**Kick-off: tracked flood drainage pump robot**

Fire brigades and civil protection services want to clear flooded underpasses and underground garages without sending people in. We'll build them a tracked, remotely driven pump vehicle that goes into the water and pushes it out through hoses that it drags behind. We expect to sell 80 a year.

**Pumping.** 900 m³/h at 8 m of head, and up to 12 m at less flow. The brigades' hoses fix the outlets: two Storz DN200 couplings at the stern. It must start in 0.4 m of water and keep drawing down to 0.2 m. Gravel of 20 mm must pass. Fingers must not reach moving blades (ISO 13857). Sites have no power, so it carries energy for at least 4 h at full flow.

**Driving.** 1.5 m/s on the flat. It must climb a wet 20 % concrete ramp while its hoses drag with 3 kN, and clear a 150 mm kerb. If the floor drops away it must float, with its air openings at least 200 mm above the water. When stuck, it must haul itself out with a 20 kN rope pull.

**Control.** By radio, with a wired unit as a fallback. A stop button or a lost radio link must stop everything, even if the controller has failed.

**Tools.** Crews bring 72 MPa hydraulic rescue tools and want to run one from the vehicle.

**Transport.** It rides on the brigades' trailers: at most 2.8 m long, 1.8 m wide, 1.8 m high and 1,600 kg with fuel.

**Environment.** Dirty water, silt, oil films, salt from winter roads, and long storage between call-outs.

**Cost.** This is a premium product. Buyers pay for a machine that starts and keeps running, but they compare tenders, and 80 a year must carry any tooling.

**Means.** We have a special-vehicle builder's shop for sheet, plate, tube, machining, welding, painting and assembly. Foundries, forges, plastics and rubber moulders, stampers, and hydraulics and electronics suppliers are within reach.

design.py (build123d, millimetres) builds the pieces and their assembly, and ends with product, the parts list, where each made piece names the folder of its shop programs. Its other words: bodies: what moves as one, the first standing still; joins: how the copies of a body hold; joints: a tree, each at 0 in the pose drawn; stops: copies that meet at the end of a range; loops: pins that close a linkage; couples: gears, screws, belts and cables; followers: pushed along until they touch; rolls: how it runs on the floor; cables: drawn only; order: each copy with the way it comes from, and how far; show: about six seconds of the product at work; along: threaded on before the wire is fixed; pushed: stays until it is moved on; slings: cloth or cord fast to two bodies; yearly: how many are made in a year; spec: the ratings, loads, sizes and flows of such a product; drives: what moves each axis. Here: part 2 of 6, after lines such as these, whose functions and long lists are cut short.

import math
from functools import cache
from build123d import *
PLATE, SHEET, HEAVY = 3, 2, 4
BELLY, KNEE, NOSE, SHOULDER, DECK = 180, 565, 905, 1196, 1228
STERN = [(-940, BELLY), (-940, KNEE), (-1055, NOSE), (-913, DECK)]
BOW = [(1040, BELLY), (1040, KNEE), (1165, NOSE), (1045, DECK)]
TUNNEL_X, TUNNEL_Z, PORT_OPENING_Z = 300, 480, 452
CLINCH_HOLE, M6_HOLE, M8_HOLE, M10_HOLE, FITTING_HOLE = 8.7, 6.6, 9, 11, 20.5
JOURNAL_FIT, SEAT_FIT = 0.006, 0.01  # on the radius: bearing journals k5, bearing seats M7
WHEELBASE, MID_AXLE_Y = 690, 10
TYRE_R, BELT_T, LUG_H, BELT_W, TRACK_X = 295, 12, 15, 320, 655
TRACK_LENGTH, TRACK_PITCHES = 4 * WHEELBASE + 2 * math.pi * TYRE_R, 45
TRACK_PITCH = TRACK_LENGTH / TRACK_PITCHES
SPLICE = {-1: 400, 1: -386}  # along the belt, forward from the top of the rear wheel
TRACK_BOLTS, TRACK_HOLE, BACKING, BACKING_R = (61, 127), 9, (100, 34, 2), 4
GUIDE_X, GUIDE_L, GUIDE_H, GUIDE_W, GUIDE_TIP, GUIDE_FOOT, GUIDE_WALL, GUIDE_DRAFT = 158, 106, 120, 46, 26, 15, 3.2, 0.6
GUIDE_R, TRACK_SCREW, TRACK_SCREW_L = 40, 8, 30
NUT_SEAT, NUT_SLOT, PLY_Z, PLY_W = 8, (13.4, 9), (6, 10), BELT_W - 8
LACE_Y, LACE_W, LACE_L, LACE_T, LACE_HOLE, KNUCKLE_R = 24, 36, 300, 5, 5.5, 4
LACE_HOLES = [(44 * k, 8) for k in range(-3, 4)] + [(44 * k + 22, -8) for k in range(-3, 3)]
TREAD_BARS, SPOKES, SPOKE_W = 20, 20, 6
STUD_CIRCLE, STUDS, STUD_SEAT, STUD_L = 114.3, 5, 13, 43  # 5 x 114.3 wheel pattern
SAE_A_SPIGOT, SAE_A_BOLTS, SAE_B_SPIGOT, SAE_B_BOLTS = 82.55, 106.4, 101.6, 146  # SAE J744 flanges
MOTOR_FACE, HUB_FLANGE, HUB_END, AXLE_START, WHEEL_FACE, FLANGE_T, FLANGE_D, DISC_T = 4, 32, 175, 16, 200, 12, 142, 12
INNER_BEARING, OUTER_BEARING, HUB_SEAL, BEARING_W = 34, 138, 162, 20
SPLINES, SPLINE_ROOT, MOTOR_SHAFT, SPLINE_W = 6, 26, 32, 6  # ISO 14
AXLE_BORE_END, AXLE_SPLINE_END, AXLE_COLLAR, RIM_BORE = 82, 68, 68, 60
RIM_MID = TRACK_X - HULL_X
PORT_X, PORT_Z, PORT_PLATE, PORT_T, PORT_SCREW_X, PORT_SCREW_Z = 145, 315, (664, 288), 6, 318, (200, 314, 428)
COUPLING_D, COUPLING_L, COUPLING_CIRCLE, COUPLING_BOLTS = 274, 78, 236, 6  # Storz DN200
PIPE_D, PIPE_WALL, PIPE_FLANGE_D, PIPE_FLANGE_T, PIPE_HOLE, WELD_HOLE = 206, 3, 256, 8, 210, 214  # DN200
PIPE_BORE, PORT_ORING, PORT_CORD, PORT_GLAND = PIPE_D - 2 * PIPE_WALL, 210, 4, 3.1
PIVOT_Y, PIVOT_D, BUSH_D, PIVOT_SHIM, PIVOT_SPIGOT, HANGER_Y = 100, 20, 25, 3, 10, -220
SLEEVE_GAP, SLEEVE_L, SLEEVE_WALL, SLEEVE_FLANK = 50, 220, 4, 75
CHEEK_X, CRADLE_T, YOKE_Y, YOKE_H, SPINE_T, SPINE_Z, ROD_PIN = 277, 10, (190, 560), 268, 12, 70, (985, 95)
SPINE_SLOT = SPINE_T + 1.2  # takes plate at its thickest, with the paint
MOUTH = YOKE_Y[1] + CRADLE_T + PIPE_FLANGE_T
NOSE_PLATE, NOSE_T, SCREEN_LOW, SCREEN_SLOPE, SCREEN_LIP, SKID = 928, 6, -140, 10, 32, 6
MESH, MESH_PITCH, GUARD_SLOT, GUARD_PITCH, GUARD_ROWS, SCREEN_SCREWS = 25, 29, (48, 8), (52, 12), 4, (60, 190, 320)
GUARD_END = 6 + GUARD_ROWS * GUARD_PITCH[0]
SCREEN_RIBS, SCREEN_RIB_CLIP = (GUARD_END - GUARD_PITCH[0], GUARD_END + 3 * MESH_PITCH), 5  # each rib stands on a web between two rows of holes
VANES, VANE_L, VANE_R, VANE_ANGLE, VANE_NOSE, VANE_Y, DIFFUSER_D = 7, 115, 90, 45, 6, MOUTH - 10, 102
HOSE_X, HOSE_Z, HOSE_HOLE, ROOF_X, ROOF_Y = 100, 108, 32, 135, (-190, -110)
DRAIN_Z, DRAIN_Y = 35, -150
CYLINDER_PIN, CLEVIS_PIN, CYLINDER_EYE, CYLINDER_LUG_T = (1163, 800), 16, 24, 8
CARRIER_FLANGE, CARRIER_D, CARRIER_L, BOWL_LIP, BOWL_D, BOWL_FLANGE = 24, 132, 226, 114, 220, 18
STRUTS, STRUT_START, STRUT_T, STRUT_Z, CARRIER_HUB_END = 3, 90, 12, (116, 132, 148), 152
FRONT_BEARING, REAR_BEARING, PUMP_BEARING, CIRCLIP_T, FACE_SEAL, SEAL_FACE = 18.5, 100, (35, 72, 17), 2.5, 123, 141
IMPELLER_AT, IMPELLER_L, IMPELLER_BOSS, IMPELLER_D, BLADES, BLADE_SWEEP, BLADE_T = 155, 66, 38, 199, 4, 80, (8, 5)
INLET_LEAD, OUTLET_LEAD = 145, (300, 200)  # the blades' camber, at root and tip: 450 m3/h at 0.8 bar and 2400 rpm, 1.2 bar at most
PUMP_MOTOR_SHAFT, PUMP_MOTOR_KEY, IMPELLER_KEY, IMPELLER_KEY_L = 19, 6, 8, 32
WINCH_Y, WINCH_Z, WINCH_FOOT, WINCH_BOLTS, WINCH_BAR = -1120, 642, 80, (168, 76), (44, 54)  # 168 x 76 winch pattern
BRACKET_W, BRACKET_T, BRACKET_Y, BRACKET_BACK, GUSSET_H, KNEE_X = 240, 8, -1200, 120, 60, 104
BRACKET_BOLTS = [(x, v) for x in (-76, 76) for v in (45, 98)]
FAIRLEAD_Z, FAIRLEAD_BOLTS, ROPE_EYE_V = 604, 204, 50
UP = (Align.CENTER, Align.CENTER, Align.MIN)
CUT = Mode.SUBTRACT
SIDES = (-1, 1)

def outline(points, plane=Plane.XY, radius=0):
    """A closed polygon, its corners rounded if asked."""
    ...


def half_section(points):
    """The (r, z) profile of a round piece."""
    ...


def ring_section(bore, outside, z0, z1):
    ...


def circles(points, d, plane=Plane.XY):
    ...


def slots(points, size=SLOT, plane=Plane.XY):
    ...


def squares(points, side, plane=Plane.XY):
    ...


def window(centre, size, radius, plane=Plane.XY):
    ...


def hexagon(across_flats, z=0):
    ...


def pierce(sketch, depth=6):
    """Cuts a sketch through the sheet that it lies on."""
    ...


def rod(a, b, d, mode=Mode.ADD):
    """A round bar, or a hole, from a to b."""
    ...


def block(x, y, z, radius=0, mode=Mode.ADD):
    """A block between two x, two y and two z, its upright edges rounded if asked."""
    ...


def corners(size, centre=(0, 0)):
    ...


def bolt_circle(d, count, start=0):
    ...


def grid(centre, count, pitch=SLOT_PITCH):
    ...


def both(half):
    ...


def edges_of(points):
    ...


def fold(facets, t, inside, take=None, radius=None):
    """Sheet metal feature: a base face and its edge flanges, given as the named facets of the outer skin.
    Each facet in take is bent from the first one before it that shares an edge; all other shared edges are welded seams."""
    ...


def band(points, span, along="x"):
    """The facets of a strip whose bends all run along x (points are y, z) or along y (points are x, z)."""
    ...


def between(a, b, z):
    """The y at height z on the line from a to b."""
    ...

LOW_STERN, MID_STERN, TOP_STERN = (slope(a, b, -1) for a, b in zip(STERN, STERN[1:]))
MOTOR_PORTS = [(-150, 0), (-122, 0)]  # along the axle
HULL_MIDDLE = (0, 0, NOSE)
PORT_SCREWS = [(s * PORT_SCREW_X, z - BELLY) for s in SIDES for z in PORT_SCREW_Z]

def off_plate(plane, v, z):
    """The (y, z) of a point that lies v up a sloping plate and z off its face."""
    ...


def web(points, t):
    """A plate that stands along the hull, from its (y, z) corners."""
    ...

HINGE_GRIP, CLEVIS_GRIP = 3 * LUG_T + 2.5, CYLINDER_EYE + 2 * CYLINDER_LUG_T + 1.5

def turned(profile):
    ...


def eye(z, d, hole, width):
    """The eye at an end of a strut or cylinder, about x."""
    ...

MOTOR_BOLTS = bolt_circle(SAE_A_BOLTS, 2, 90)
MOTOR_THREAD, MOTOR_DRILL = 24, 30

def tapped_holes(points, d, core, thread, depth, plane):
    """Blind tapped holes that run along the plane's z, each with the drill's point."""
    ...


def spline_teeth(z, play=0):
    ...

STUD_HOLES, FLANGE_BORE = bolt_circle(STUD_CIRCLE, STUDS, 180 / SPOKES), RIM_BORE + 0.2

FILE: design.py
@cache
def make_wheel_stud():
    return turned([(0, -5), (9, -5), (9, 0), (6.53, 0), (6.53, FLANGE_T - 1), (6, FLANGE_T), (6, STUD_L - 1), (5, STUD_L), (0, STUD_L)])


@cache
def make_wheel_nut():
    with BuildPart() as part:
        revolve(half_section([(0, 0), (13, 0), (13, 1.8), (9, 3.5), (0, 3.5)]), Axis.Z)
        extrude(hexagon(18), amount=12)
        pierce(circles([(0, 0)], 12), 12)
    return part.part


@cache
def make_bearing_cone():  # 32010; its back face on z = 0
    return turned([(25, 0), (31, 0), (31, 1), (37, 2), (33.4, BEARING_W - 2), (28, BEARING_W - 1), (25, BEARING_W - 1)])


@cache
def make_bearing_cup():
    return turned([(36.6, 4.5), (40, 4.5), (40, BEARING_W), (33.1, BEARING_W)])


@cache
def make_hub_seal():  # its rubber case is 0.3 over its bore
    return turned([(30, 2), (31.5, 2), (34, 8), (39, 8), (39, 0), (42.65, 0), (42.65, 12), (30, 12)])


@cache
def make_axle_nut():
    with BuildPart() as part:
        revolve(half_section([(24, 0), (30, 0), (34, 3), (34, 12), (24, 12)]), Axis.Z)
        with PolarLocations(34, 4):
            Box(6, 6, 12, align=UP, mode=CUT)
    return part.part


@cache
def make_o_ring(bore, cord):
    with BuildPart() as part:
        Torus((bore + cord) / 2, cord / 2)
    return part.part


def sae_a_flange(t):
    """The two-bolt flange of a motor whose face is z = 0 and whose shaft points up."""
    with BuildSketch() as sketch:
        Circle(47)
        SlotOverall(130, 30, rotation=90)
    extrude(sketch.sketch, amount=-t)
    rod((0, 0, 0), (0, 0, 6), SAE_A_SPIGOT - 0.05)


@cache
def make_brake_motor():  # six brakes hold 11.9 kN, more than the motors pull
    with BuildPart() as part:
        sae_a_flange(14)
        revolve(half_section([(0, -14), (39, -14), (39, -50), (47, -56), (47, -62), (50, -62), (50, -104), (47, -104), (47, -160), (42, -166), (0, -166)]), Axis.Z)
        block((0, 52), both(24), (-164, -108), 4)
        for z, y in MOTOR_PORTS:
            rod((50, y, z), (62, y, z), 22)
        for x, y in bolt_circle(64, 7):
            rod((x, y, -166), (x, y, -170), 12)
        rod((0, 0, -56), (0, 0, -104), 128)
        pierce(circles(MOTOR_BOLTS, 13.5), 14)
        for s in SIDES:
            block(both(14), (s * 41, s * 80), (-174, -14), 8, CUT)
        rod((0, 0, 6), (0, 0, -40), MOTOR_SHAFT + 0.1, CUT)
    return part.part


@cache
def make_brake_motor_shaft():
    r = SPLINE_ROOT / 2
    with BuildPart() as part:
        revolve(half_section([(0, -39.9), (MOTOR_SHAFT / 2, -39.9), (MOTOR_SHAFT / 2, 8), (r, 11), (r, 61), (r - 1, 62), (0, 62)]), Axis.Z)
        extrude(spline_teeth(7, 0.8), amount=53)
    return part.part


# ================================================================ Wheels
RIM_HALF, RIM_BEAD, RIM_LIP, RIM_WELL, RIM_DISC = 112, 101, 119, 93, WHEEL_FACE - RIM_MID
RIM_FLANK = [(RIM_LIP, RIM_HALF), (RIM_LIP, 106), (RIM_BEAD + 2, 104), (RIM_BEAD, 102), (RIM_BEAD, 86), (RIM_BEAD + 1, 84), (RIM_BEAD + 1, 82), (RIM_BEAD, 76), (RIM_BEAD, 72)]
RIM_OUTSIDE = [*RIM_FLANK, (RIM_WELL, 48)]
DROP_R, DROP_WALL = 81, 6  # the inboard well is deeper than the lip is high, so the beads lever over it
DROP_WELL = [(RIM_WELL, -6), (DROP_R, -22), (DROP_R, -60)]
DROP_INSIDE = [(RIM_WELL - 1, -75), (DROP_R - DROP_WALL, -64), (DROP_R - DROP_WALL, -20), (RIM_WELL - DROP_WALL, -4)]
RIM_MOUTH = [(111, RIM_HALF), (97, 106), (95, 76)]  # a shallow cone, which leaves a full wall between lip and bead seat
RIM_BARREL, RIM_HUB, RIM_STUD_HOLE, SPOKE_TOP = 86.5, 71, 13, 78
RIM_BACK = [(r, -z) for r, z in RIM_MOUTH[:2]] + [(RIM_MOUTH[1][0] - 1, -80), *DROP_INSIDE, (RIM_BARREL, RIM_DISC + 6)]
TYRE_VALVE_HOLE, TYRE_VALVE_GRIP = 8.3, 6.3
TYRE_VALVE_SEAT = Rot(0, 0, 2.5 * 360 / SPOKES) * Pos(RIM_WELL - TYRE_VALVE_GRIP, 0, 41.5) * Rot(0, -90, 0)  # between two spokes and two studs


@cache
def rim_body():
    flipped = lambda points: [(r, -z) for r, z in points]
    with BuildPart() as part:
        revolve(half_section(RIM_OUTSIDE + DROP_WELL + flipped(RIM_FLANK[::-1]) + RIM_BACK + [(RIM_BARREL + 1, 50)] + RIM_MOUTH[::-1]), Axis.Z)
        revolve(half_section([(RIM_BORE / 2, RIM_DISC), (RIM_HUB, RIM_DISC), (RIM_HUB + 0.5, RIM_DISC + 6), (RIM_HUB, RIM_DISC + DISC_T), (RIM_BORE / 2, RIM_DISC + DISC_T)]), Axis.Z)
        with PolarLocations(0, SPOKES):
            add(spoke())
    return part.part


@cache
def make_rim():
    with BuildPart() as part:
        add(rim_body())
        pierce(circles(STUD_HOLES, RIM_STUD_HOLE, Plane.XY.offset(RIM_DISC)), DISC_T)
        pierce(circles([(0, 0)], TYRE_VALVE_HOLE, Plane(TYRE_VALVE_SEAT)), 8)
    return part.part


@cache
def make_tyre_valve():  # the air in the tyres tensions the track
    with BuildPart() as part:
        revolve(half_section([(0, -12), (4, -12), (4, 0), (6, 0), (6, 3), (4.2, 3), (4.2, 12.5), (0, 12.5)]), Axis.Z)
        rod((0, 0, 8), (22, 0, 8), 7.6)
        rod((20, 0, 8), (32, 0, 8), 9.5)
    return part.part


@cache
def spoke():
    """One spoke, drafted both ways from the middle of the disc."""
    back, middle, front = RIM_DISC + 1, RIM_DISC + 6, RIM_DISC + DISC_T - 1
    with BuildPart() as part:
        extrude(outline([(RIM_HUB - 1, back), (90, back), (90, 50), (98, SPOKE_TOP), (92, SPOKE_TOP), (RIM_HUB + 2, front), (RIM_HUB - 1, front)], Plane.XZ), amount=SPOKE_W, both=True)
        half = [(SPOKE_W / 2 + 0.8, back - 1), (SPOKE_W / 2 + 1, middle), (SPOKE_W / 2, SPOKE_TOP + 1)]
        extrude(outline(half + [(-y, z) for y, z in half[::-1]], Plane.YZ), amount=RIM_LIP, dir=(1, 0, 0), mode=Mode.INTERSECT)
    return part.part


TYRE_BEAD = RIM_BEAD - 0.5  # stretched onto its seat
TYRE_PRESS = 0.5  # pumped to 0.8 bar the tyres would stand 610 high: the belt holds them in to 590, and so is tensioned by about 2 kN
CARCASS = [(274, 0), (272, 52), (266, 90), (255, 114), (235, 129), (205, 134), (160, 128), (RIM_LIP + 4, 110)]
SIDEWALL_RING = [(138, 116), (140, 125), (145, 126), (150, 121)]
TREAD_BAR = [(294, 6), (294, 41), (276, 51), (271, 90), (259, 116), (238, 132), (222, 134), (232, 124), (251, 110), (262, 88), (269, 50), (270, 6)]


@cache
def make_tyre():
    with BuildPart() as part:
        with BuildSketch(Plane.XZ):
            with BuildLine():
                for s in SIDES:
                    outer = [(r, s * z) for r, z in CARCASS]
                    inner = [(r - 7 * (k < 5), s * (z - 7 * (k > 2))) for k, (r, z) in enumerate(CARCASS[:-1])] + [(RIM_LIP, s * 94)]
                    Spline(*outer, tangents=((0, s), (-1, -s * 0.8)))
                    Polyline(outer[-1], *[(r, s * z) for r, z in RIM_OUTSIDE[1:3]], (TYRE_BEAD, s * 101.5), (TYRE_BEAD, s * 88), inner[-1])
                    Spline(*inner, tangents=((0, s), (-1, -s * 0.8)))
            make_face()
        revolve(axis=Axis.Z)
        revolve(ring_section(540, 2 * (TYRE_R + TYRE_PRESS), -9, 9), Axis.Z)
        for s in SIDES:
            revolve(half_section([(r, s * z) for r, z in SIDEWALL_RING]), Axis.Z)
            with PolarLocations(0, TREAD_BARS, 90 * (s + 1) / TREAD_BARS):
                add(tread_bar(s))
    return part.part


def tread_bar(s):
    """One arm of a chevron, swept back by 30 degrees."""
    lean = math.radians(30)
    plane = Plane((0, -70 * math.tan(lean), 0), x_dir=(1, 0, 0), z_dir=(0, -s * math.cos(lean), math.sin(lean)))
    with BuildPart() as part:
        extrude(outline([(math.sqrt(r * r - ((z - 70) * math.tan(lean)) ** 2), z / math.cos(lean)) for r, z in TREAD_BAR], plane), amount=5, both=True)
    return part.part


# ================================================================ Tracks
def on_belt(s):
    """A place on the belt's inner face, s forward from the top of the rear wheel: x across, z outward."""
    half, s = divmod(s % TRACK_LENGTH, TRACK_LENGTH / 2)
    run = min(s, 2 * WHEELBASE)
    return Rot(180 * half, 0, 0) * Pos(0, run - WHEELBASE, 0) * Rot(-math.degrees((s - run) / TYRE_R), 0, 0) * Pos(0, 0, TYRE_R)


def guide_stations(side):
    return [on_belt(SPLICE[side] + k * TRACK_PITCH) for k in range(1, TRACK_PITCHES)]


def lace_stations(side):
    on_wheel = SPLICE[side] % (TRACK_LENGTH / 2) > 2 * WHEELBASE
    reach = TYRE_R * math.atan(LACE_Y / (TYRE_R + BELT_T + KNUCKLE_R)) if on_wheel else LACE_Y
    return [on_belt(SPLICE[side] + s * reach) * Rot(0, 0, 90 - 90 * s) for s in SIDES]


def belt_holes(side):
    """The places of the holes, by their size."""
    return {TRACK_HOLE: [at * Pos(s * x, 0, 0) for at in guide_stations(side) for s in SIDES for x in TRACK_BOLTS], LACE_HOLE: [at * Pos(x, y, 0) for at in lace_stations(side) for x, y in LACE_HOLES]}


@cache
def belt_plies():  # EP 400/3: breaks at 125 kN, and stretches half a per cent under the three motors' 5.7 kN
    with BuildPart() as part:
        with BuildSketch(Plane.YZ):
            SlotCenterToCenter(2 * WHEELBASE, 2 * (TYRE_R + PLY_Z[1]))
            SlotCenterToCenter(2 * WHEELBASE, 2 * (TYRE_R + PLY_Z[0]), mode=CUT)
        extrude(amount=PLY_W / 2, both=True)
        for s in SIDES:  # tabs centre it in the mould
            block(both(BELT_W / 2), both(10), sorted(s * (TYRE_R + z) for z in PLY_Z))
    return part.part


def belt_body(side):
    with BuildPart() as part:
        with BuildSketch(Plane.YZ):
            SlotCenterToCenter(2 * WHEELBASE, 2 * (TYRE_R + BELT_T))
            for k in range(TRACK_PITCHES):
                at = on_belt(SPLICE[side] + (k + 0.5) * TRACK_PITCH)
                add(outline([tuple((at * Pos(0, y, BELT_T + z)).position)[1:] for y, z in ((9, -2), (5, LUG_H), (-5, LUG_H), (-9, -2))]))
            SlotCenterToCenter(2 * WHEELBASE, 2 * TYRE_R, mode=CUT)
            for at in lace_stations(side):  # the ends are skived for the lacing
                add(outline([tuple((at * Pos(0, y, z)).position)[1:] for y, z in ((-LACE_Y - 1, -3), (LACE_W / 2 + 1, -3), (LACE_W / 2 + 1, LACE_T), (-LACE_Y - 1, LACE_T))]), mode=CUT)
        extrude(amount=BELT_W / 2, both=True)
    return part.part


def punch_belt(side):
    for d, places in belt_holes(side).items():
        with Locations(*[at * Pos(0, 0, BELT_T / 2) for at in places]):
            Cylinder(d / 2, BELT_T + 4, mode=CUT)


def track_belt(side):  # its two ends butt under the lacing and are drawn as one
    with BuildPart() as part:
        add(belt_body(side))
        add(belt_plies(), mode=CUT)
        punch_belt(side)
    return part.part


def track_carcass(side):
    with BuildPart() as part:
        add(belt_plies())
        punch_belt(side)
    return part.part


@cache
def make_left_track_belt():
    return track_belt(-1)


@cache
def make_right_track_belt():
    return track_belt(1)


@cache
def make_left_track_carcass():
    return track_carcass(-1)


@cache
def make_right_track_carcass():
    return track_carcass(1)


GUIDE_FLANK = [(GUIDE_L, GUIDE_FOOT), (66, 19), (40, 31), (22, 56), (18, 90), (16, GUIDE_H + 1)]
GUIDE_BOSSES = [(GUIDE_X - x, 0) for x in TRACK_BOLTS]


def guide_outline(wall=0):
    """The loop that a guide shows from outside, less a wall."""
    with BuildSketch(Plane.YZ) as sketch:
        foot, tip, z = GUIDE_W / 2 - wall, GUIDE_TIP / 2 - wall, GUIDE_H - GUIDE_TIP / 2
        with BuildLine():
            Polyline((-tip, z), (-foot, -4), (foot, -4), (tip, z))
            ThreePointArc((tip, z), (0, z + tip), (-tip, z))
        make_face()
    return sketch.sketch


def guide_side(foot, flank, radius):
    """A guide as seen along the belt, its flank rounded to the tyre's shoulder."""
    with BuildSketch(Plane.XZ) as sketch:
        Polygon(*foot, *flank, (0, GUIDE_H + 1), align=None)
        fillet([v for v in sketch.vertices() if any(math.dist((v.X, v.Y), p) < 0.01 for p in flank[1:-1])], radius)
    return sketch.sketch


@cache
def guide_windows():
    """The four pockets between the crossed ribs, cored from the outer face."""
    with BuildSketch(Plane.YZ) as ribs:
        with Locations((0, GUIDE_H / 2)):
            for s in SIDES:
                Rectangle(2.2, 110, rotation=s * 40)
        with Locations((0, 0)):
            Rectangle(GUIDE_W, 2 * GUIDE_FOOT)
    with BuildPart() as part:
        for face in guide_outline(GUIDE_WALL).cut(ribs.sketch).faces():
            extrude(face.fillet_2d(1.6, [v for v in face.vertices() if v.Z < GUIDE_H - GUIDE_TIP / 2 - 1]), amount=60, dir=(1, 0, 0), taper=GUIDE_DRAFT)
        skin = [(x - GUIDE_WALL * (0.9 if k else 0.7), z - GUIDE_WALL * (0.6 if not k else 0.3)) for k, (x, z) in enumerate(GUIDE_FLANK[2:])]
        extrude(guide_side([(0, 0), (50, 0)], [(50, 21), *skin], GUIDE_R + GUIDE_WALL), amount=GUIDE_W, both=True, mode=Mode.INTERSECT)
    return part.part


@cache
def nut_slots(wall=0):
    """The two slots that keep a guide's nuts from turning, each open to its nearer end, plus a wall."""
    (inner, _), (outer, _) = GUIDE_BOSSES
    half, low, high = NUT_SLOT[0] / 2 + wall, NUT_SEAT - wall, NUT_SEAT + NUT_SLOT[1]
    with BuildPart() as part:
        for s, x, end in ((-1, outer + 8 + wall, 0), (1, inner - 8 - wall, GUIDE_L)):
            extrude(outline([(-half, low), (half, low), (half, high), (-half, high)], Plane((x, 0, 0), x_dir=(0, s, 0), z_dir=(s, 0, 0))), amount=abs(end - x), taper=-GUIDE_DRAFT)
    return part.part


@cache
def guide_sole():
    """The pockets and bolt holes in a guide's foot, cored from the belt's side."""
    with BuildPart() as part:
        extrude(window((GUIDE_L / 2, 0), (GUIDE_L - 2 * GUIDE_WALL, GUIDE_W - 2 * GUIDE_WALL - 4), 2), amount=18, taper=1)
        roof = [(GUIDE_L, GUIDE_FOOT - GUIDE_WALL), (66, 19 - GUIDE_WALL), (55, 18), (51, GUIDE_FOOT - 3), (0, GUIDE_FOOT - 3)]
        extrude(outline([(0, 0), (GUIDE_L, 0), *roof], Plane.XZ), amount=GUIDE_W, both=True, mode=Mode.INTERSECT)
        extrude(circles(GUIDE_BOSSES, 2 * TRACK_SCREW + 1), amount=NUT_SEAT, taper=-1, mode=CUT)
        block((GUIDE_BOSSES[1][0], GUIDE_L), both(GUIDE_WALL / 2), (0, 20), mode=CUT)
        add(nut_slots(GUIDE_WALL), mode=CUT)
        extrude(circles(GUIDE_BOSSES, TRACK_SCREW + 0.6), amount=NUT_SEAT, taper=1)
        add(nut_slots(), mode=CUT)
    return part.part


@cache
def make_track_guide():
    with BuildPart() as part:
        extrude(guide_outline(), amount=GUIDE_L, taper=GUIDE_DRAFT)
        extrude(guide_side([(0, 0), (GUIDE_L, 0)], GUIDE_FLANK, GUIDE_R), amount=GUIDE_W, both=True, mode=Mode.INTERSECT)
        add(guide_windows(), mode=CUT)
        add(guide_sole(), mode=CUT)
        add(nut_slots(), mode=CUT)
    return part.part


BACKING_HOLES = [(x, 0) for x in both((TRACK_BOLTS[1] - TRACK_BOLTS[0]) / 2)]


@cache
def make_backing_plate():
    with BuildPart() as part:
        extrude(window((0, 0), BACKING[:2], BACKING_R), amount=BACKING[2])
        pierce(circles(BACKING_HOLES, TRACK_HOLE))
    return part.part


@cache
def make_track_screw():
    with BuildPart() as part:
        revolve(half_section([(0, -TRACK_SCREW_L), (TRACK_SCREW / 2 - 0.6, -TRACK_SCREW_L), (TRACK_SCREW / 2, 0.6 - TRACK_SCREW_L), (TRACK_SCREW / 2, 0), (8, 0), (8, 1), (5, 2), (0, 2)]), Axis.Z)
        extrude(hexagon(10, 1), amount=7)
    return part.part


@cache
def make_lacing_leaf():
    with BuildPart() as part:
        block(both(LACE_L / 2), both(LACE_W / 2), (0, SHEET), 2)
        for k in range(5):
            x = (-LACE_L / 2 + 60 * k + 1, -LACE_L / 2 + 60 * k + 29)
            block(x, (-LACE_Y, 0), (0, SHEET))
            rod((x[0], -LACE_Y, KNUCKLE_R), (x[1], -LACE_Y, KNUCKLE_R), 2 * KNUCKLE_R)
        rod((-LACE_L, -LACE_Y, KNUCKLE_R), (LACE_L, -LACE_Y, KNUCKLE_R), 5.3, CUT)
        pierce(circles(LACE_HOLES, LACE_HOLE))
    return part.part


@cache
def make_lacing_strip():
    with BuildPart() as part:
        block(both(LACE_L / 2), both(LACE_W / 2), (0, LACE_T), 2)
        pierce(circles(LACE_HOLES, 5))
    return part.part


@cache
def make_lacing_pin():
    with BuildPart() as part:
        rod((-LACE_L / 2, 0, 0), (LACE_L / 2, 0, 0), 5)
        for s in SIDES:  # its crimped collars
            rod((s * (LACE_L / 2 - 0.5), 0, 0), (s * (LACE_L / 2 + 3), 0, 0), 2 * KNUCKLE_R)
    return part.part


# ================================================================ Hose ports and discharge pipes
COUPLING_BOLT_HOLES = bolt_circle(COUPLING_CIRCLE, COUPLING_BOLTS, 30)
PIPE_L, GLAND_D = PIVOT_Y - SLEEVE_GAP - STERN[0][0] + PORT_T, PORT_ORING + 2 * PORT_CORD


@cache
def make_port_surround():
    with BuildPart() as part:
        extrude(window((0, PORT_PLATE[1] / 2), PORT_PLATE, 4), amount=PORT_T)
        for s in SIDES:
            with BuildSketch():
                with Locations((s * PORT_X, PORT_Z - BELLY)):
                    Circle(WELD_HOLE / 2)
                    with Locations(*COUPLING_BOLT_HOLES):
                        Circle(M8_HOLE / 2)
            extrude(amount=PORT_T, mode=CUT)
        pierce(circles(PORT_SCREWS, M8_HOLE), PORT_T)
    return part.part


def pipe(length, d=PIPE_D, wall=PIPE_WALL):
    return turned([(d / 2 - wall, 0), (d / 2, 0), (d / 2, length), (d / 2 - wall, length)])


@cache
def make_discharge_pipe():
    return pipe(PIPE_L)


def pipe_flange():
    """The tube's end butts on it, so that no fit rests on the tube's diameter."""
    with BuildPart() as part:
        revolve(ring_section(PIPE_BORE, PIPE_FLANGE_D, 0, PIPE_FLANGE_T), Axis.Z)
        pierce(circles(COUPLING_BOLT_HOLES, M8_HOLE), PIPE_FLANGE_T)
    return part.part


@cache
def make_port_flange():
    return pipe_flange()


@cache
def make_coupling_shank():  # Storz DN200
    r, face = PIPE_BORE / 2, COUPLING_L - 18
    with BuildPart() as part:
        revolve(half_section([(r, 0), (128, 0), (128, 18), (134, 24), (134, face), (r, face)]), Axis.Z)
        revolve(ring_section(PORT_ORING - 3, GLAND_D, 0, PORT_GLAND), Axis.Z, mode=CUT)
        extrude(circles(COUPLING_BOLT_HOLES, 8), amount=18, mode=CUT)
    return part.part


@cache
def make_coupling_head():
    back, r = COUPLING_L - 18, COUPLING_D / 2
    with BuildPart() as part:
        revolve(half_section([(112, back), (r, back), (r, COUPLING_L - 3), (r - 3, COUPLING_L), (124, COUPLING_L), (124, back + 8), (116, back + 8), (116, COUPLING_L - 4), (112, COUPLING_L - 4)]), Axis.Z)
        for k in range(3):
            claw = Plane.XZ.rotated((0, 0, 180 + 120 * k))
            revolve(outline([(114, back + 6), (122, back + 6), (122, COUPLING_L + 10), (129, COUPLING_L + 10), (129, COUPLING_L + 16), (114, COUPLING_L + 16)], claw), Axis.Z, 20)
            revolve(outline([(120, back + 8), (131, back + 8), (131, COUPLING_L), (120, COUPLING_L)], claw.rotated((0, 0, 50))), Axis.Z, 26, mode=CUT)
    return part.part


@cache
def make_coupling_catch():  # keeps a hose's coupling from twisting off
    with BuildPart() as part:
        for sweep, top in ((38, 36), (8, COUPLING_L - 19)):
            revolve(outline([(134, 25), (138, 25), (138, top), (134, top)], Plane.XZ.rotated((0, 0, 103))), Axis.Z, sweep)
    return part.part


@cache
def make_coupling_seal():
    return turned([(97, 18), (100, 18), (100, COUPLING_L - 18), (112, COUPLING_L - 18), (112, COUPLING_L - 6), (104, COUPLING_L), (97, COUPLING_L - 4)])


@cache
def make_pump_sleeve():  # its two moulded humps give 30 mm; the tilt takes 19
    r, end, free = PIPE_D / 2, SLEEVE_L / 2, SLEEVE_GAP - 2
    bend = free / 4 / math.sin(math.radians(SLEEVE_FLANK))
    with BuildPart() as part:
        with BuildSketch(Plane.XZ):
            with BuildLine():
                for s in SIDES:
                    for wall in (0, SLEEVE_WALL):
                        arc = JernArc((r + wall, 0), (0, s), bend + SLEEVE_WALL / 2 - wall, -s * SLEEVE_FLANK)
                        arc = JernArc(arc @ 1, arc % 1, bend - SLEEVE_WALL / 2 + wall, 2 * s * SLEEVE_FLANK)
                        JernArc(arc @ 1, arc % 1, bend + SLEEVE_WALL / 2 - wall, -s * SLEEVE_FLANK)
                    Polyline((r, s * free), (r, s * end), (r + SLEEVE_WALL, s * end), (r + SLEEVE_WALL, s * free))
            make_face()
        revolve(axis=Axis.Z)
    return part.part


@cache
def make_shell_clamp():  # its lip grips the pipe beyond the end of the hose
    r = PIPE_D / 2 + 0.8 * SLEEVE_WALL  # squeezes the cuff by a fifth
    with BuildPart() as part:
        revolve(half_section([(r, -40), (r + 2, -40), (r + 2, 8), (PIPE_D / 2, 8), (PIPE_D / 2, 0), (r, 0)]), Axis.Z)
        rod((-30, r + 9, -16), (30, r + 9, -16), 14)
        block(both(22), (r + 0.5, r + 9), (-25, -7))
    return part.part


# ================================================================ Cradle
CRADLE_TOP, CRADLE_END = YOKE_H / 2, NOSE_PLATE + NOSE_T
SCREEN_SEAT = Pos(0, YOKE_Y[1] + CRADLE_T, SCREEN_LOW) * Rot(SCREEN_SLOPE, 0, 0)  # the screen's underside: level when the cradle is lowered
SCREEN_L, SCREEN_X, SCREEN_SCREW_Z = (NOSE_PLATE - YOKE_Y[1] - CRADLE_T) / math.cos(math.radians(SCREEN_SLOPE)), CHEEK_X, 20
HOSE_HOLES = [(x + dx, HOSE_Z) for x in both(PORT_X) for dx in both(HOSE_X)]


def over_screen(y, z):
    """The cradle's (y, z) of a point that lies y along the screen and z above it."""
    return tuple((SCREEN_SEAT * Pos(0, y, z)).position)[1:]


NOSE_LOW, NOSE_SCREW_Z, NOSE_THREAD, NOSE_DRILL = over_screen(SCREEN_L, 0)[1] - SKID, (-58, 26, 110), 16, 19
NOSE_SCREWS = [(x, z) for x in both(CHEEK_X + CRADLE_T / 2) for z in NOSE_SCREW_Z]


@cache
def make_cradle_cheek():  # ahead of the front yoke it is the suction box's side and skid
    neck = [(YOKE_Y[0] - 20, 62), (YOKE_Y[1] - 80, 62)]
    box = [(YOKE_Y[1], CRADLE_TOP), (NOSE_PLATE, CRADLE_TOP), (NOSE_PLATE, NOSE_LOW), (YOKE_Y[1] + CRADLE_T, SCREEN_LOW - SKID), (YOKE_Y[1], SCREEN_LOW - SKID)]
    with BuildPart() as part:
        with BuildSketch():
            with BuildLine():
                Polyline((0, 32), *neck, *box, *[(y, -z) for y, z in neck[::-1]], (0, -32))
                ThreePointArc((0, -32), (-32, 0), (0, 32))
            make_face()
            Circle(BUSH_D / 2, mode=CUT)
        extrude(amount=CRADLE_T)
        pierce(slots(grid((sum(YOKE_Y) / 2, 0), (2, 1), (160, 0)), (120, 56)), CRADLE_T)
        pierce(circles([over_screen(y, SCREEN_SCREW_Z) for y in SCREEN_SCREWS], M6_HOLE), CRADLE_T)
        pierce(squares([over_screen(*p) for p in grid((SCREEN_L - 80, 52), (4, 1), (MESH + CRADLE_T + 1, 0))], MESH), CRADLE_T)
        tapped_holes([(-z, CRADLE_T / 2) for z in NOSE_SCREW_Z], 6, 5, NOSE_THREAD, NOSE_DRILL, Plane((NOSE_PLATE, 0, 0), x_dir=(0, -1, 0), z_dir=(-1, 0, 0)))
    return part.part


def yoke(low, pipe_hole, drain_hole):
    block(both(CHEEK_X), (low, CRADLE_TOP), (0, CRADLE_T), 3)
    block(both(SPINE_SLOT / 2), (SPINE_Z, YOKE_H), (0, CRADLE_T), mode=CUT)
    pierce(circles([(x, 0) for x in both(PORT_X)], pipe_hole), CRADLE_T)
    pierce(circles(HOSE_HOLES, HOSE_HOLE), CRADLE_T)
    pierce(circles([(0, DRAIN_Z)], drain_hole), CRADLE_T)


@cache
def make_rear_yoke():
    with BuildPart() as part:
        yoke(-CRADLE_TOP, PIPE_HOLE, HOSE_HOLE)
    return part.part


@cache
def make_front_yoke():
    with BuildPart() as part:
        yoke(SCREEN_LOW - SKID, WELD_HOLE, FITTING_HOLE)
        pierce(circles([(x + u, v) for x in both(PORT_X) for u, v in COUPLING_BOLT_HOLES], M8_HOLE), CRADLE_T)
    return part.part


@cache
def make_intake_plate():  # the suction box's nose, which shields the motors and their hoses
    with BuildPart() as part:
        block(both(CHEEK_X + CRADLE_T + 4.5), (NOSE_LOW, CRADLE_TOP), (0, NOSE_T), 3)
        pierce(circles(NOSE_SCREWS, M6_HOLE), NOSE_T)
        block(both(SPINE_SLOT / 2), (SPINE_Z, YOKE_H), (0, NOSE_T), mode=CUT)
        pierce(squares(grid((0, NOSE_LOW + 46), (17, 2), (MESH + NOSE_T, MESH + NOSE_T)), MESH), NOSE_T)
    return part.part


@cache
def make_intake_roof():  # the box is open only low down, so that the pumps draw no air in shallow water
    with BuildPart() as part:
        block(both(CHEEK_X + CRADLE_T / 2), (YOKE_Y[1] + CRADLE_T / 2, NOSE_PLATE + NOSE_T / 2), (0, SHEET), 3)
        pierce(circles([(x, MOUTH + 10) for x in both(60)], 4))  # let the air out as the box floods
    return part.part


@cache
def make_intake_screen():
    half, coarse_rows = [(SCREEN_X, 0), (SCREEN_X, SCREEN_LIP)], 5
    with BuildPart() as part:
        fold(band([(-x, z) for x, z in half[::-1]] + half, (2, SCREEN_L - 0.5), "y"), PLATE, (0, 9, 9), [1, 0, 2])
        pierce(outline([(0, 8), (2, 8), (8, SCREEN_LIP), (0, SCREEN_LIP)], Plane.YZ), SCREEN_X)
        pierce(circles([(y, SCREEN_SCREW_Z) for y in SCREEN_SCREWS], CLINCH_HOLE, Plane.YZ), SCREEN_X)
        pierce(slots(grid((GUARD_END - GUARD_ROWS * GUARD_PITCH[0] / 2, 0), (GUARD_ROWS, 43), GUARD_PITCH), GUARD_SLOT, Plane.XY.rotated((0, 0, 90))))
        pierce(squares(grid((0, GUARD_END + coarse_rows * MESH_PITCH / 2), (18, coarse_rows), (MESH_PITCH, MESH_PITCH)), MESH))
    return part.part


@cache
def make_screen_rib():  # carries the suction on a choked screen to its lips; the clipped corners clear the bends
    with BuildPart() as part:
        block(both(SCREEN_X - PLATE), (PLATE, SCREEN_LIP), both(HEAVY / 2))
        chamfer(part.edges().filter_by(Axis.Z).group_by(Axis.Y)[0], SCREEN_RIB_CLIP)
    return part.part


@cache
def make_hose_bush():
    return turned([(10.5, 0), (HOSE_HOLE / 2 + 0.2, 0), (HOSE_HOLE / 2 + 0.2, CRADLE_T), (19, CRADLE_T), (19, CRADLE_T + 3), (10.5, CRADLE_T + 3)])


@cache
def make_cradle_spine():
    low, high, (y, z) = SPINE_Z, CRADLE_TOP, ROD_PIN
    with BuildPart() as part:
        with BuildSketch(Plane.YZ):
            with BuildLine():
                Polyline((y, z - 25), (YOKE_Y[0] - 15, low), (YOKE_Y[0] - 15, high), (CRADLE_END, high), (y, z + 25))
                ThreePointArc((y, z + 25), (y + 25, z), (y, z - 25))
            make_face()
            with Locations(ROD_PIN):
                Circle(CLEVIS_PIN / 2, mode=CUT)
        extrude(amount=SPINE_T / 2, both=True)
    return part.part


BUSH_SEAT = 2.5 + PIVOT_SHIM  # from a boss to its cheek: shims picked at assembly take up the two weldments' spread, and leave 0.5 of play
PIVOT_FACE, PIVOT_SLEEVE_L = CHEEK_X + CRADLE_T + BUSH_SEAT, PIVOT_SPIGOT + BUSH_SEAT + CRADLE_T + 0.5
PIVOT_COLLAR = TUNNEL_X + PLATE - PIVOT_FACE
PIVOT_BOSS_PROFILE = [(0, 0), (19, 0), (20, 1), (20, PIVOT_COLLAR), (28, PIVOT_COLLAR), (28, PIVOT_COLLAR + 6), (20, PIVOT_COLLAR + 10), (20, 51), (19, 52), (0, 52)]
PIVOT_THREAD, PIVOT_DRILL = 34, 41
PIVOT_SLEEVE_PROFILE = [(6.25, 0), (PIVOT_D / 2 - 0.53, 0), (PIVOT_D / 2 - 0.03, 0.5), (PIVOT_D / 2 - 0.03, PIVOT_SLEEVE_L - 0.5), (PIVOT_D / 2 - 0.53, PIVOT_SLEEVE_L), (6.25, PIVOT_SLEEVE_L)]


@cache
def make_pivot_boss():
    with BuildPart() as part:
        revolve(half_section(PIVOT_BOSS_PROFILE), Axis.Z)
        tapped_holes([(0, 0)], 12, 10.2, PIVOT_THREAD, PIVOT_DRILL, Plane.XY)
        rod((0, 0, 0), (0, 0, PIVOT_SPIGOT), PIVOT_D, CUT)  # H7, bored in line after welding
    return part.part


@cache
def make_pivot_sleeve():
    return turned(PIVOT_SLEEVE_PROFILE)


@cache
def make_pivot_bush():
    return turned([(PIVOT_D / 2, -CRADLE_T), (BUSH_D / 2 - 0.5, -CRADLE_T), (BUSH_D / 2 + 0.02, 1 - CRADLE_T), (BUSH_D / 2 + 0.02, 0), (16, 0), (16, 2), (PIVOT_D / 2, 2)])


GUARD_X, GUARD_Z, GUARD_T = (70, 170), (495, 555), 8


@cache
def make_cylinder_guard():  # a hoop on the bow round the tilt cylinder
    half = [(GUARD_X[0], BOW[2][0]), (GUARD_X[1], BOW[0][0] + 45), (GUARD_X[1], BOW[0][0])]
    with BuildPart() as part:
        fold({k: [(*a, GUARD_Z[0]), (*a, GUARD_Z[1]), (*b, GUARD_Z[1]), (*b, GUARD_Z[0])] for k, (a, b) in enumerate(edges_of([(-x, y) for x, y in half[::-1]] + half)[:-1])}, GUARD_T, HULL_MIDDLE, [2, 1, 3, 0, 4])
    return part.part


TEE_PORTS = [(x, 0, 46) for x in both(7.5)]


@cache
def make_drain_tee():
    with BuildPart() as part:
        bulkhead([(10, 24), (0, 24)])
        block(both(14), both(8), (20, 34), 6)
        for x, y, z in TEE_PORTS:
            rod((x, y, 30), (x, y, z), 11)
    return part.part


ROD_EYE = (PIVOT_Y + ROD_PIN[0], PORT_Z + ROD_PIN[1])
CYLINDER_L = math.dist(CYLINDER_PIN, ROD_EYE)
LOCK_VALVE_PORTS = (98, 138)


@cache
def make_cylinder_barrel():
    with BuildPart() as part:
        revolve(half_section([(0, 50), (18, 50), (21, 53), (21, 286), (23, 286), (23, 304), (9.1, 304), (9.1, 56), (0, 56)]), Axis.Z)
        block(both(CYLINDER_EYE / 2), both(12), (10, 51))
        eye(0, 36, CLEVIS_PIN, CYLINDER_EYE)
        block((18, 52), both(15), (80, 156), 2)
        for z in LOCK_VALVE_PORTS:
            rod((50, 0, z), (64, 0, z), 16)
    return part.part


@cache
def make_cylinder_rod():
    width = CLEVIS_GRIP - 0.5
    with BuildPart() as part:
        rod((0, 0, 80), (0, 0, CYLINDER_L - 45), 18)
        block(both(width / 2), both(17), (CYLINDER_L - 52, CYLINDER_L))
        eye(CYLINDER_L, 34, CLEVIS_PIN, width)
        block(both(SPINE_T / 2 + 0.4), both(20), (CYLINDER_L - 38, CYLINDER_L + 20), mode=CUT)
    return part.part

# ================================================================ Water pumps
CASING_L = MOUTH - PIPE_FLANGE_T - SLEEVE_GAP


@cache
def make_pump_casing():
    return pipe(CASING_L)


@cache
def make_mouth_flange():
    return pipe_flange()


@cache
def make_diffuser_hub():
    return pipe(VANE_L, DIFFUSER_D)


@cache
def make_diffuser_cap():
    with BuildPart() as part:
        with BuildSketch(Plane.XZ):
            Ellipse(DIFFUSER_D / 2, 40)
            Ellipse(DIFFUSER_D / 2 - PIPE_WALL, 40 - PIPE_WALL, mode=CUT)
            Rectangle(DIFFUSER_D, DIFFUSER_D, align=Align.MIN, mode=Mode.INTERSECT)
        revolve(axis=Axis.Z)
    return part.part


VANE_OFFSET = 16  # of a vane's straight tail from the pump's middle plane


@cache
def make_diffuser_vane():  # its rolled nose meets the impeller's swirl, and turns it along the pipe
    near, far, bend = VANE_OFFSET - PLATE / 2, VANE_OFFSET + PLATE / 2, math.radians(VANE_ANGLE)
    tail = (VANE_R + PLATE) * math.sin(bend) + VANE_NOSE * math.cos(bend)
    root, foot, tip = DIFFUSER_D / 2, math.sqrt(DIFFUSER_D**2 / 4 - near**2), math.sqrt(PIPE_BORE**2 / 4 - far**2) - 0.05
    section, axis = outline([(root, -far), (tip, -far), (tip, -near), (root, -near)], Plane.XY.offset(tail)), Axis((0, VANE_R - near, tail), (1, 0, 0))
    with BuildPart() as part:
        extrude(outline([(root, tail), (tip, tail), (tip, VANE_L), (foot, VANE_L), (foot, tail + 6)], Plane.XZ.offset(near)), amount=PLATE, dir=(0, -1, 0))
        revolve(section, axis, VANE_ANGLE)
        extrude(section.rotate(axis, VANE_ANGLE), amount=VANE_NOSE, dir=(0, math.sin(bend), -math.cos(bend)))
    return part.part


CARRIER_THROAT, FLANGE_ORING, FLANGE_GLAND, SHAFT_ORING, SHAFT_ORING_Z, SMALL_CORD, SMALL_GROOVE = 42, 83, 1.6, 22, 144, 2, 2.6
BEARING_SEAT, BEARING_END, SEAL_SEAT, SEAL_ROOM = PUMP_BEARING[1] / 2 - SEAT_FIT, REAR_BEARING + PUMP_BEARING[2], 26, 32
CIRCLIP_D, CIRCLIP_GROOVE = 75, (FRONT_BEARING - CIRCLIP_T - 0.15, FRONT_BEARING)  # DIN 472
CARRIER_FRONT = [(CARRIER_D / 2 - 1, 0), (CARRIER_D / 2, 1), (CARRIER_D / 2, CARRIER_FLANGE)]
CARRIER_NECK = [(DIFFUSER_D / 2 + 10, CARRIER_FLANGE + 6), (DIFFUSER_D / 2 + 10, CARRIER_FLANGE + 12), (DIFFUSER_D / 2 - 3, CARRIER_FLANGE + 30), (DIFFUSER_D / 2, STRUT_Z[1]), (DIFFUSER_D / 2 - 0.5, CARRIER_HUB_END)]
CARRIER_MOUTH = [(44, 0), (44, FLANGE_GLAND), (SAE_A_SPIGOT / 2 + 0.5, FLANGE_GLAND), (SAE_A_SPIGOT / 2, FLANGE_GLAND + 0.5), (SAE_A_SPIGOT / 2, 8)]
CARRIER_FRONT_BORE = [*CARRIER_MOUTH, (37, 8), (BEARING_SEAT, 9), (BEARING_SEAT, BEARING_END), (32, BEARING_END), (32, BEARING_END + 1), (CARRIER_THROAT / 2, BEARING_END + 1)]
CARRIER_REAR_BORE = [(SEAL_ROOM, CARRIER_HUB_END), (SEAL_ROOM, SEAL_FACE), (27, SEAL_FACE), (SEAL_SEAT, SEAL_FACE - 2), (SEAL_SEAT, FACE_SEAL), (CARRIER_THROAT / 2, FACE_SEAL)]
BOWL_BORE = [(GLAND_D / 2, CARRIER_L), (GLAND_D / 2, CARRIER_L - PORT_GLAND), (PIPE_BORE / 2, CARRIER_L - PORT_GLAND), (PIPE_BORE / 2, IMPELLER_AT + 2), (PIPE_BORE / 2 - 2, CARRIER_HUB_END)]
BOWL_OUTSIDE = [(BOWL_D / 2 + 2, CARRIER_L - BOWL_FLANGE), (PIPE_FLANGE_D / 2, CARRIER_L - BOWL_FLANGE), (PIPE_FLANGE_D / 2, CARRIER_L)]


def bowl_section(back):
    """The barrel round the impeller: its rounded lip, and the (r, z) corners from the outside round to the bore."""
    outer, inner = BOWL_D / 2, BOWL_BORE[-1][0]
    z = BOWL_LIP + (outer - inner) / 2
    with BuildSketch(Plane.XZ) as sketch:
        with BuildLine():
            Polyline((outer, z), *back, (inner, z))
            ThreePointArc((inner, z), ((outer + inner) / 2, BOWL_LIP), (outer, z))
        make_face()
    return sketch.sketch


@cache
def carrier_struts():
    with BuildPart() as part:
        for k in range(STRUTS):
            extrude(slots([(0, 0)], (STRUT_Z[2] - STRUT_Z[0], STRUT_T), Plane(Rot(0, 0, STRUT_START + 360 * k / STRUTS) * Pos(45, 0, STRUT_Z[1]) * Rot(0, 90, 0))), amount=PIPE_BORE / 2 + 4 - 45)
    return part.part


@cache
def make_bearing_carrier():  # one casting holds the bearings and the bore that the impeller runs in
    with BuildPart() as part:
        revolve(half_section(CARRIER_FRONT + CARRIER_NECK + CARRIER_REAR_BORE + CARRIER_FRONT_BORE[::-1]), Axis.Z)
        add(carrier_struts())
        revolve(bowl_section(BOWL_OUTSIDE + BOWL_BORE), Axis.Z)
        revolve(ring_section(CARRIER_THROAT, CIRCLIP_D, *CIRCLIP_GROOVE), Axis.Z, mode=CUT)
        tapped_holes(MOTOR_BOLTS, 12, 10.2, MOTOR_THREAD, MOTOR_DRILL, Plane.XY)
        extrude(circles(COUPLING_BOLT_HOLES, 8, Plane.XY.offset(CARRIER_L)), amount=-BOWL_FLANGE, mode=CUT)
    return part.part


@cache
def make_circlip():
    with BuildPart() as part:
        with BuildSketch():
            Circle(CIRCLIP_D / 2)
            with Locations((1.2, 0)):
                Circle(32.3, mode=CUT)
            add(circles([(31, y) for y in both(9)], 8))
            add(circles([(31, y) for y in both(9)], 3), mode=CUT)
            with Locations((35, 0)):
                Rectangle(16, 11, mode=CUT)
        extrude(amount=CIRCLIP_T)
    return part.part


SHAFT_START, SHAFT_NECK, SHAFT_END = 12, IMPELLER_AT + IMPELLER_BOSS - 1, CARRIER_L - 2
SHAFT_BORE_END, SHAFT_KEYWAY_END, KEY_AT_Z, SHAFT_COLLAR = 56, 40, IMPELLER_AT + IMPELLER_KEY_L / 2 + 1, FRONT_BEARING + PUMP_BEARING[2]
IMPELLER_BORE, STEM_R, PUMP_JOURNAL, COLLAR_R = 25, 12.485, PUMP_BEARING[0] / 2 + JOURNAL_FIT, 21.5
SHAFT_HEAD = [(16.5, SHAFT_START), (PUMP_JOURNAL, SHAFT_START + 2), (PUMP_JOURNAL, SHAFT_COLLAR), (COLLAR_R, SHAFT_COLLAR)]
SHAFT_STEM = [(9, SHAFT_END), (10, SHAFT_END - 1), (10, SHAFT_NECK), (11.5, SHAFT_NECK), (STEM_R, SHAFT_NECK - 2), (STEM_R, BEARING_END), (17, BEARING_END), (PUMP_JOURNAL, BEARING_END - 1), (PUMP_JOURNAL, REAR_BEARING), (COLLAR_R, REAR_BEARING)]
SHAFT_GROOVE = (SHAFT_ORING_Z - SMALL_GROOVE / 2, SHAFT_ORING_Z + SMALL_GROOVE / 2)
SHAFT_BORE = [(PUMP_MOTOR_SHAFT / 2 + 1, SHAFT_START), (PUMP_MOTOR_SHAFT / 2, SHAFT_START + 1), (PUMP_MOTOR_SHAFT / 2, SHAFT_BORE_END), (0, SHAFT_BORE_END)]
KEYSEAT_X, SHAFT_KEY_TOP, IMPELLER_KEY_TOP = 8.5, PUMP_MOTOR_SHAFT / 2 + 2.8, 15.8


def key_shape():
    """The outline of the impeller's key (DIN 6885 A), on the floor of its seat."""
    return slots([(0, 0)], (IMPELLER_KEY_L, IMPELLER_KEY), Plane((KEYSEAT_X, 0, KEY_AT_Z), x_dir=(0, 0, 1), z_dir=(1, 0, 0)))


@cache
def make_pump_shaft():
    with BuildPart() as part:
        revolve(half_section(SHAFT_HEAD + SHAFT_STEM[::-1] + [(0, SHAFT_END)] + SHAFT_BORE[::-1]), Axis.Z)
        revolve(ring_section(SHAFT_ORING, IMPELLER_BORE + 1, *SHAFT_GROOVE), Axis.Z, mode=CUT)
        block((0, SHAFT_KEY_TOP), both(PUMP_MOTOR_KEY / 2), (SHAFT_START, SHAFT_KEYWAY_END), mode=CUT)
        extrude(key_shape(), amount=7, mode=CUT)
    return part.part


@cache
def make_impeller_key():
    with BuildPart() as part:
        extrude(key_shape(), amount=7)
    return part.part


SEAL_SLEEVE_L = IMPELLER_AT - BEARING_END
SEAL_SLEEVE_PROFILE = [(IMPELLER_BORE / 2, 1.5), (13, 0), (15.5, 0), (16, 0.5), (16, SEAL_SLEEVE_L - 2), (15.2, SEAL_SLEEVE_L), (IMPELLER_BORE / 2, SEAL_SLEEVE_L)]


@cache
def make_seal_sleeve():
    return turned(SEAL_SLEEVE_PROFILE)


@cache
def make_seal_seat():
    return turned([(17, FACE_SEAL + 2), (23.5, FACE_SEAL + 2), (23.5, SEAL_FACE), (17, SEAL_FACE)])


@cache
def make_seal_cup():  # 0.3 over its bore; it bottoms on the carrier's shoulder
    return turned([(19, FACE_SEAL), (SEAL_SEAT + 0.15, FACE_SEAL), (SEAL_SEAT + 0.15, SEAL_FACE - 3), (23.5, SEAL_FACE - 3), (23.5, FACE_SEAL + 2), (19, FACE_SEAL + 2)])


@cache
def make_seal_ring():
    return turned([(16, SEAL_FACE + 3), (17.5, SEAL_FACE + 3), (17.5, SEAL_FACE), (22, SEAL_FACE), (24, SEAL_FACE + 4), (24, IMPELLER_AT), (16, IMPELLER_AT)])


BLADE_ROOT, BLADE_SHAPE = DIFFUSER_D / 2 - 2, (0.4, 0.76, 0.95, 1, 0.97, 0.88, 0.74, 0.57, 0.4)  # thickness from the leading to the trailing edge


def camber(r, u):
    """The z of a blade's middle surface at a radius, u of the way along its chord: the lead grows evenly from inlet to outlet."""
    outlet = OUTLET_LEAD[0] + (OUTLET_LEAD[1] - OUTLET_LEAD[0]) * (2 * r - DIFFUSER_D) / (IMPELLER_D - DIFFUSER_D)
    return IMPELLER_L / 2 + BLADE_SWEEP / 360 * (INLET_LEAD * (u - 0.5) + (outlet - INLET_LEAD) * (u * u - 0.5) / 2)


def helicoid(section, shape=BLADE_SHAPE):
    """An (r, z) section, lofted along the middle surface of the first blade."""
    with BuildPart() as part:
        chord = [k / (len(shape) - 1) for k in range(len(shape))]
        loft([outline([(r, camber(r, u) + dz * full) for r, dz in section], Plane.XZ.rotated((0, 0, BLADE_SWEEP * u + 5))).faces()[0] for u, full in zip(chord, shape)])
    return part.part


IMPELLER_HUB = [(DIFFUSER_D / 2, 0), (DIFFUSER_D / 2, IMPELLER_L), (46, IMPELLER_L), (45, 14), (43, 12), (25, 12), (23, 14), (21, IMPELLER_BOSS)]


@cache
def impeller_blade(stock=0):
    (root, tip), r = BLADE_T, IMPELLER_D / 2 + stock
    return helicoid([(BLADE_ROOT, -root / 2), (r, -tip / 2), (r, tip / 2), (BLADE_ROOT, root / 2)])


@cache
def make_impeller():  # its tips are turned true to its bore, and it is balanced
    with BuildPart() as part:
        revolve(half_section([(IMPELLER_BORE / 2, 0), *IMPELLER_HUB, (IMPELLER_BORE / 2, IMPELLER_BOSS)]), Axis.Z)
        with PolarLocations(0, BLADES):
            add(impeller_blade())
        block((0, IMPELLER_KEY_TOP), both(IMPELLER_KEY / 2), (0, IMPELLER_L), mode=CUT)  # DIN 6885 keyway
    return part.part


def ball_rings(bore, outside, width, split):
    """The inner and the outer ring of a ball bearing."""
    return turned([(bore / 2, 0), (split / 2, 0), (split / 2, width), (bore / 2, width)]), turned([(split / 2 + 0.25, 0), (outside / 2, 0), (outside / 2, width), (split / 2 + 0.25, width)])


@cache
def make_front_bearing_inner():  # takes the impeller's thrust, 3.7 kN at 1.2 bar, from the shaft's collar to the circlip: L10 about 18,000 h
    return ball_rings(*PUMP_BEARING, 49.5)[0]


@cache
def make_front_bearing_outer():
    return ball_rings(*PUMP_BEARING, 49.5)[1]


@cache
def make_rear_bearing_inner():
    return ball_rings(*PUMP_BEARING, 47)[0]


@cache
def make_rear_bearing_outer():
    return ball_rings(*PUMP_BEARING, 47)[1]


PUMP_MOTOR_PORT = (-66, 32)  # along the shaft, and height of the elbows' mouths
CASE_DRAIN = (60, 0, -88)  # one on each side; the outer one is plugged


@cache
def make_pump_motor():
    z, top = PUMP_MOTOR_PORT
    with BuildPart() as part:
        sae_a_flange(14)
        block(both(50), both(42), (-104, -14), 14)
        for x, y in corners((64, 56)):
            rod((x, y, -104), (x, y, -110), 15)
        for s in SIDES:
            rod((s * 48, 0, z), (s * (HOSE_X + 12), 0, z), 24)
            rod((s * HOSE_X, 0, z), (s * HOSE_X, top, z), 22)
            rod((s * 48, *CASE_DRAIN[1:]), (s * CASE_DRAIN[0], *CASE_DRAIN[1:]), 14)
        pierce(circles(MOTOR_BOLTS, 13.5), 14)
        rod((0, 0, 6), (0, 0, -40), PUMP_MOTOR_SHAFT + 0.1, CUT)
    return part.part


@cache
def make_pump_motor_shaft():
    r = PUMP_MOTOR_SHAFT / 2
    with BuildPart() as part:
        revolve(half_section([(0, -39.9), (r, -39.9), (r, 43), (r - 1, 44), (0, 44)]), Axis.Z)
        block((0, r + 2.5), both(PUMP_MOTOR_KEY / 2), (14, 38))
    return part.part


# ================================================================ Winch
SHELF_Z = WINCH_Z - WINCH_FOOT
BRACKET_FRONT = Plane((0, BRACKET_Y, FAIRLEAD_Z), x_dir=(1, 0, 0), z_dir=(0, -1, 0))
FAIRLEAD_HOLES = [(x, 0) for x in both(FAIRLEAD_BOLTS / 2)]


@cache
def make_winch_bracket():
    low = SHELF_Z - BRACKET_T
    top = MID_STERN.from_local_coords((0, BRACKET_BACK))
    with BuildPart() as part:
        fold(band([(top.Y, top.Z), (between(*STERN[1:3], low), low), (BRACKET_Y, low), (BRACKET_Y, FAIRLEAD_Z + 40)], both(BRACKET_W / 2)), BRACKET_T, (0, WINCH_Y, WINCH_Z), [1, 2, 0], 2 * BRACKET_T)
        pierce(circles(BRACKET_BOLTS, M10_HOLE, MID_STERN), BRACKET_T)
        pierce(circles(corners(WINCH_BOLTS, (0, WINCH_Y)), M8_HOLE, Plane.XY.offset(SHELF_Z)), BRACKET_T)
        pierce(circles(FAIRLEAD_HOLES, M8_HOLE, BRACKET_FRONT), BRACKET_T)
        pierce(slots([(0, 0)], (124, 20), BRACKET_FRONT), BRACKET_T)
    return part.part


@cache
def make_winch_gusset():
    reach = STERN[0][0] - BRACKET_Y - 14
    with BuildPart() as part:
        extrude(outline([(0, -12), (-12, 0), (-reach, 0), (-reach, -20), (-60, -GUSSET_H), (0, -GUSSET_H)], Plane.YZ), amount=BRACKET_T / 2, both=True)
    return part.part


@cache
def make_winch_knee():
    flange, toe = lambda v, rise=0: off_plate(MID_STERN, v, BRACKET_T + rise), WINCH_Y + 70
    return web([(toe, SHELF_Z), (STERN[1][0] - 32, SHELF_Z), flange(24), flange(BRACKET_BACK - 8), flange(BRACKET_BACK - 8, 12), (toe, SHELF_Z + 12)], BRACKET_T)


DRUM_HALF, TERMINAL_X, TERMINAL_Z = 69, (-205, -140), 66


def about_x(profile):
    """Revolves an (x, r) profile about the drum's axis."""
    revolve(outline(profile), Axis.X)


@cache
def make_winch():
    y, z = WINCH_BAR
    with BuildPart() as part:
        about_x([(-98, 0), (-98, 53), (-222, 53), (-222, 55), (-246, 55), (-252, 48), (-252, 0)])
        for s in SIDES:
            with BuildSketch(Plane.YZ.offset(s * 84)):
                Circle(62)
                add(outline([(-54, -WINCH_FOOT), (54, -WINCH_FOOT), (y + 12, z + 12), (-y - 12, z + 12)], radius=8))
            extrude(amount=14, both=True)
            rod((-252, s * 40, 0), (-257, s * 40, 0), 11)
        block(both(72), both(8), (-WINCH_FOOT, -WINCH_FOOT + 6))
        rod((-92, 0, 0), (92, 0, 0), 40.2, CUT)
        extrude(circles(corners(WINCH_BOLTS), 8, Plane.XY.offset(-WINCH_FOOT)), amount=20, mode=CUT)
    return part.part


@cache
def make_winch_gearbox():
    with BuildPart() as part:
        about_x([(98, 0), (98, 64), (140, 64), (152, 52), (156, 26), (156, 0)])
        rod((124, 0, 50), (124, 0, 84), 24)
        rod((124, 0, 80), (124, 0, 100), 11)
        rod((124, -24, 100), (124, 52, 100), 13)
    return part.part


@cache
def make_winch_tie_bar():
    with BuildPart() as part:
        rod((-70, 0, 0), (70, 0, 0), 13)
    return part.part


@cache
def make_winch_drum():
    half = [(90, 0), (90, 20), (DRUM_HALF, 20), (DRUM_HALF, 56), (DRUM_HALF - 4, 56), (DRUM_HALF - 4, 25)]
    with BuildPart() as part:
        about_x(half + [(-x, r) for x, r in half[::-1]])
    return part.part


@cache
def make_winch_rope():  # 20 m of 6 mm rope in four layers
    end, turns = DRUM_HALF - 4, 20
    with BuildPart() as part:
        with BuildSketch():
            with BuildLine():
                for k in range(turns):
                    a, b = (-end + 2 * end * j / turns for j in (k, k + 1))
                    ThreePointArc((a, 44), ((a + b) / 2, 46.5), (b, 44))
                Polyline((end, 44), (end, 25), (-end, 25), (-end, 44))
            make_face()
        revolve(axis=Axis.X)
    return part.part


@cache
def make_terminal_boot():
    with BuildPart() as part:
        revolve(half_section([(0, 0), (13, 0), (13, 20), (9, 27), (0, 28)]), Axis.Z)
        revolve(outline([(0, 0), (0, 11), (-38, 7.5), (-38, 0)], Plane.XY.offset(TERMINAL_Z - 53)), Axis((0, 0, TERMINAL_Z - 53), (1, 0, 0)))
    return part.part


@cache
def make_fairlead():
    with BuildPart() as part:
        extrude(window((0, 0), (FAIRLEAD_BOLTS + 26, 96), 8), amount=4)
        pierce(slots([(0, 0)], (112, 26)))
        pierce(circles(FAIRLEAD_HOLES, M8_HOLE))
        for s in SIDES:
            rod((-58, s * 20, 18), (58, s * 20, 18), 24)
            block((s * 56, s * 60), both(34), (3, 28))
            rod((s * 70, -39, 42), (s * 70, 39, 42), 26)
            rod((s * 70, -53, 42), (s * 70, 53, 42), 12)
            for y in both(44):
                extrude(outline([(s * 50, 3), (s * 88, 3), (s * 82, 54), (s * 58, 54)], Plane.XZ.offset(y)), amount=2, both=True)
    return part.part


HOOK_EYE = (0, -74, -34)
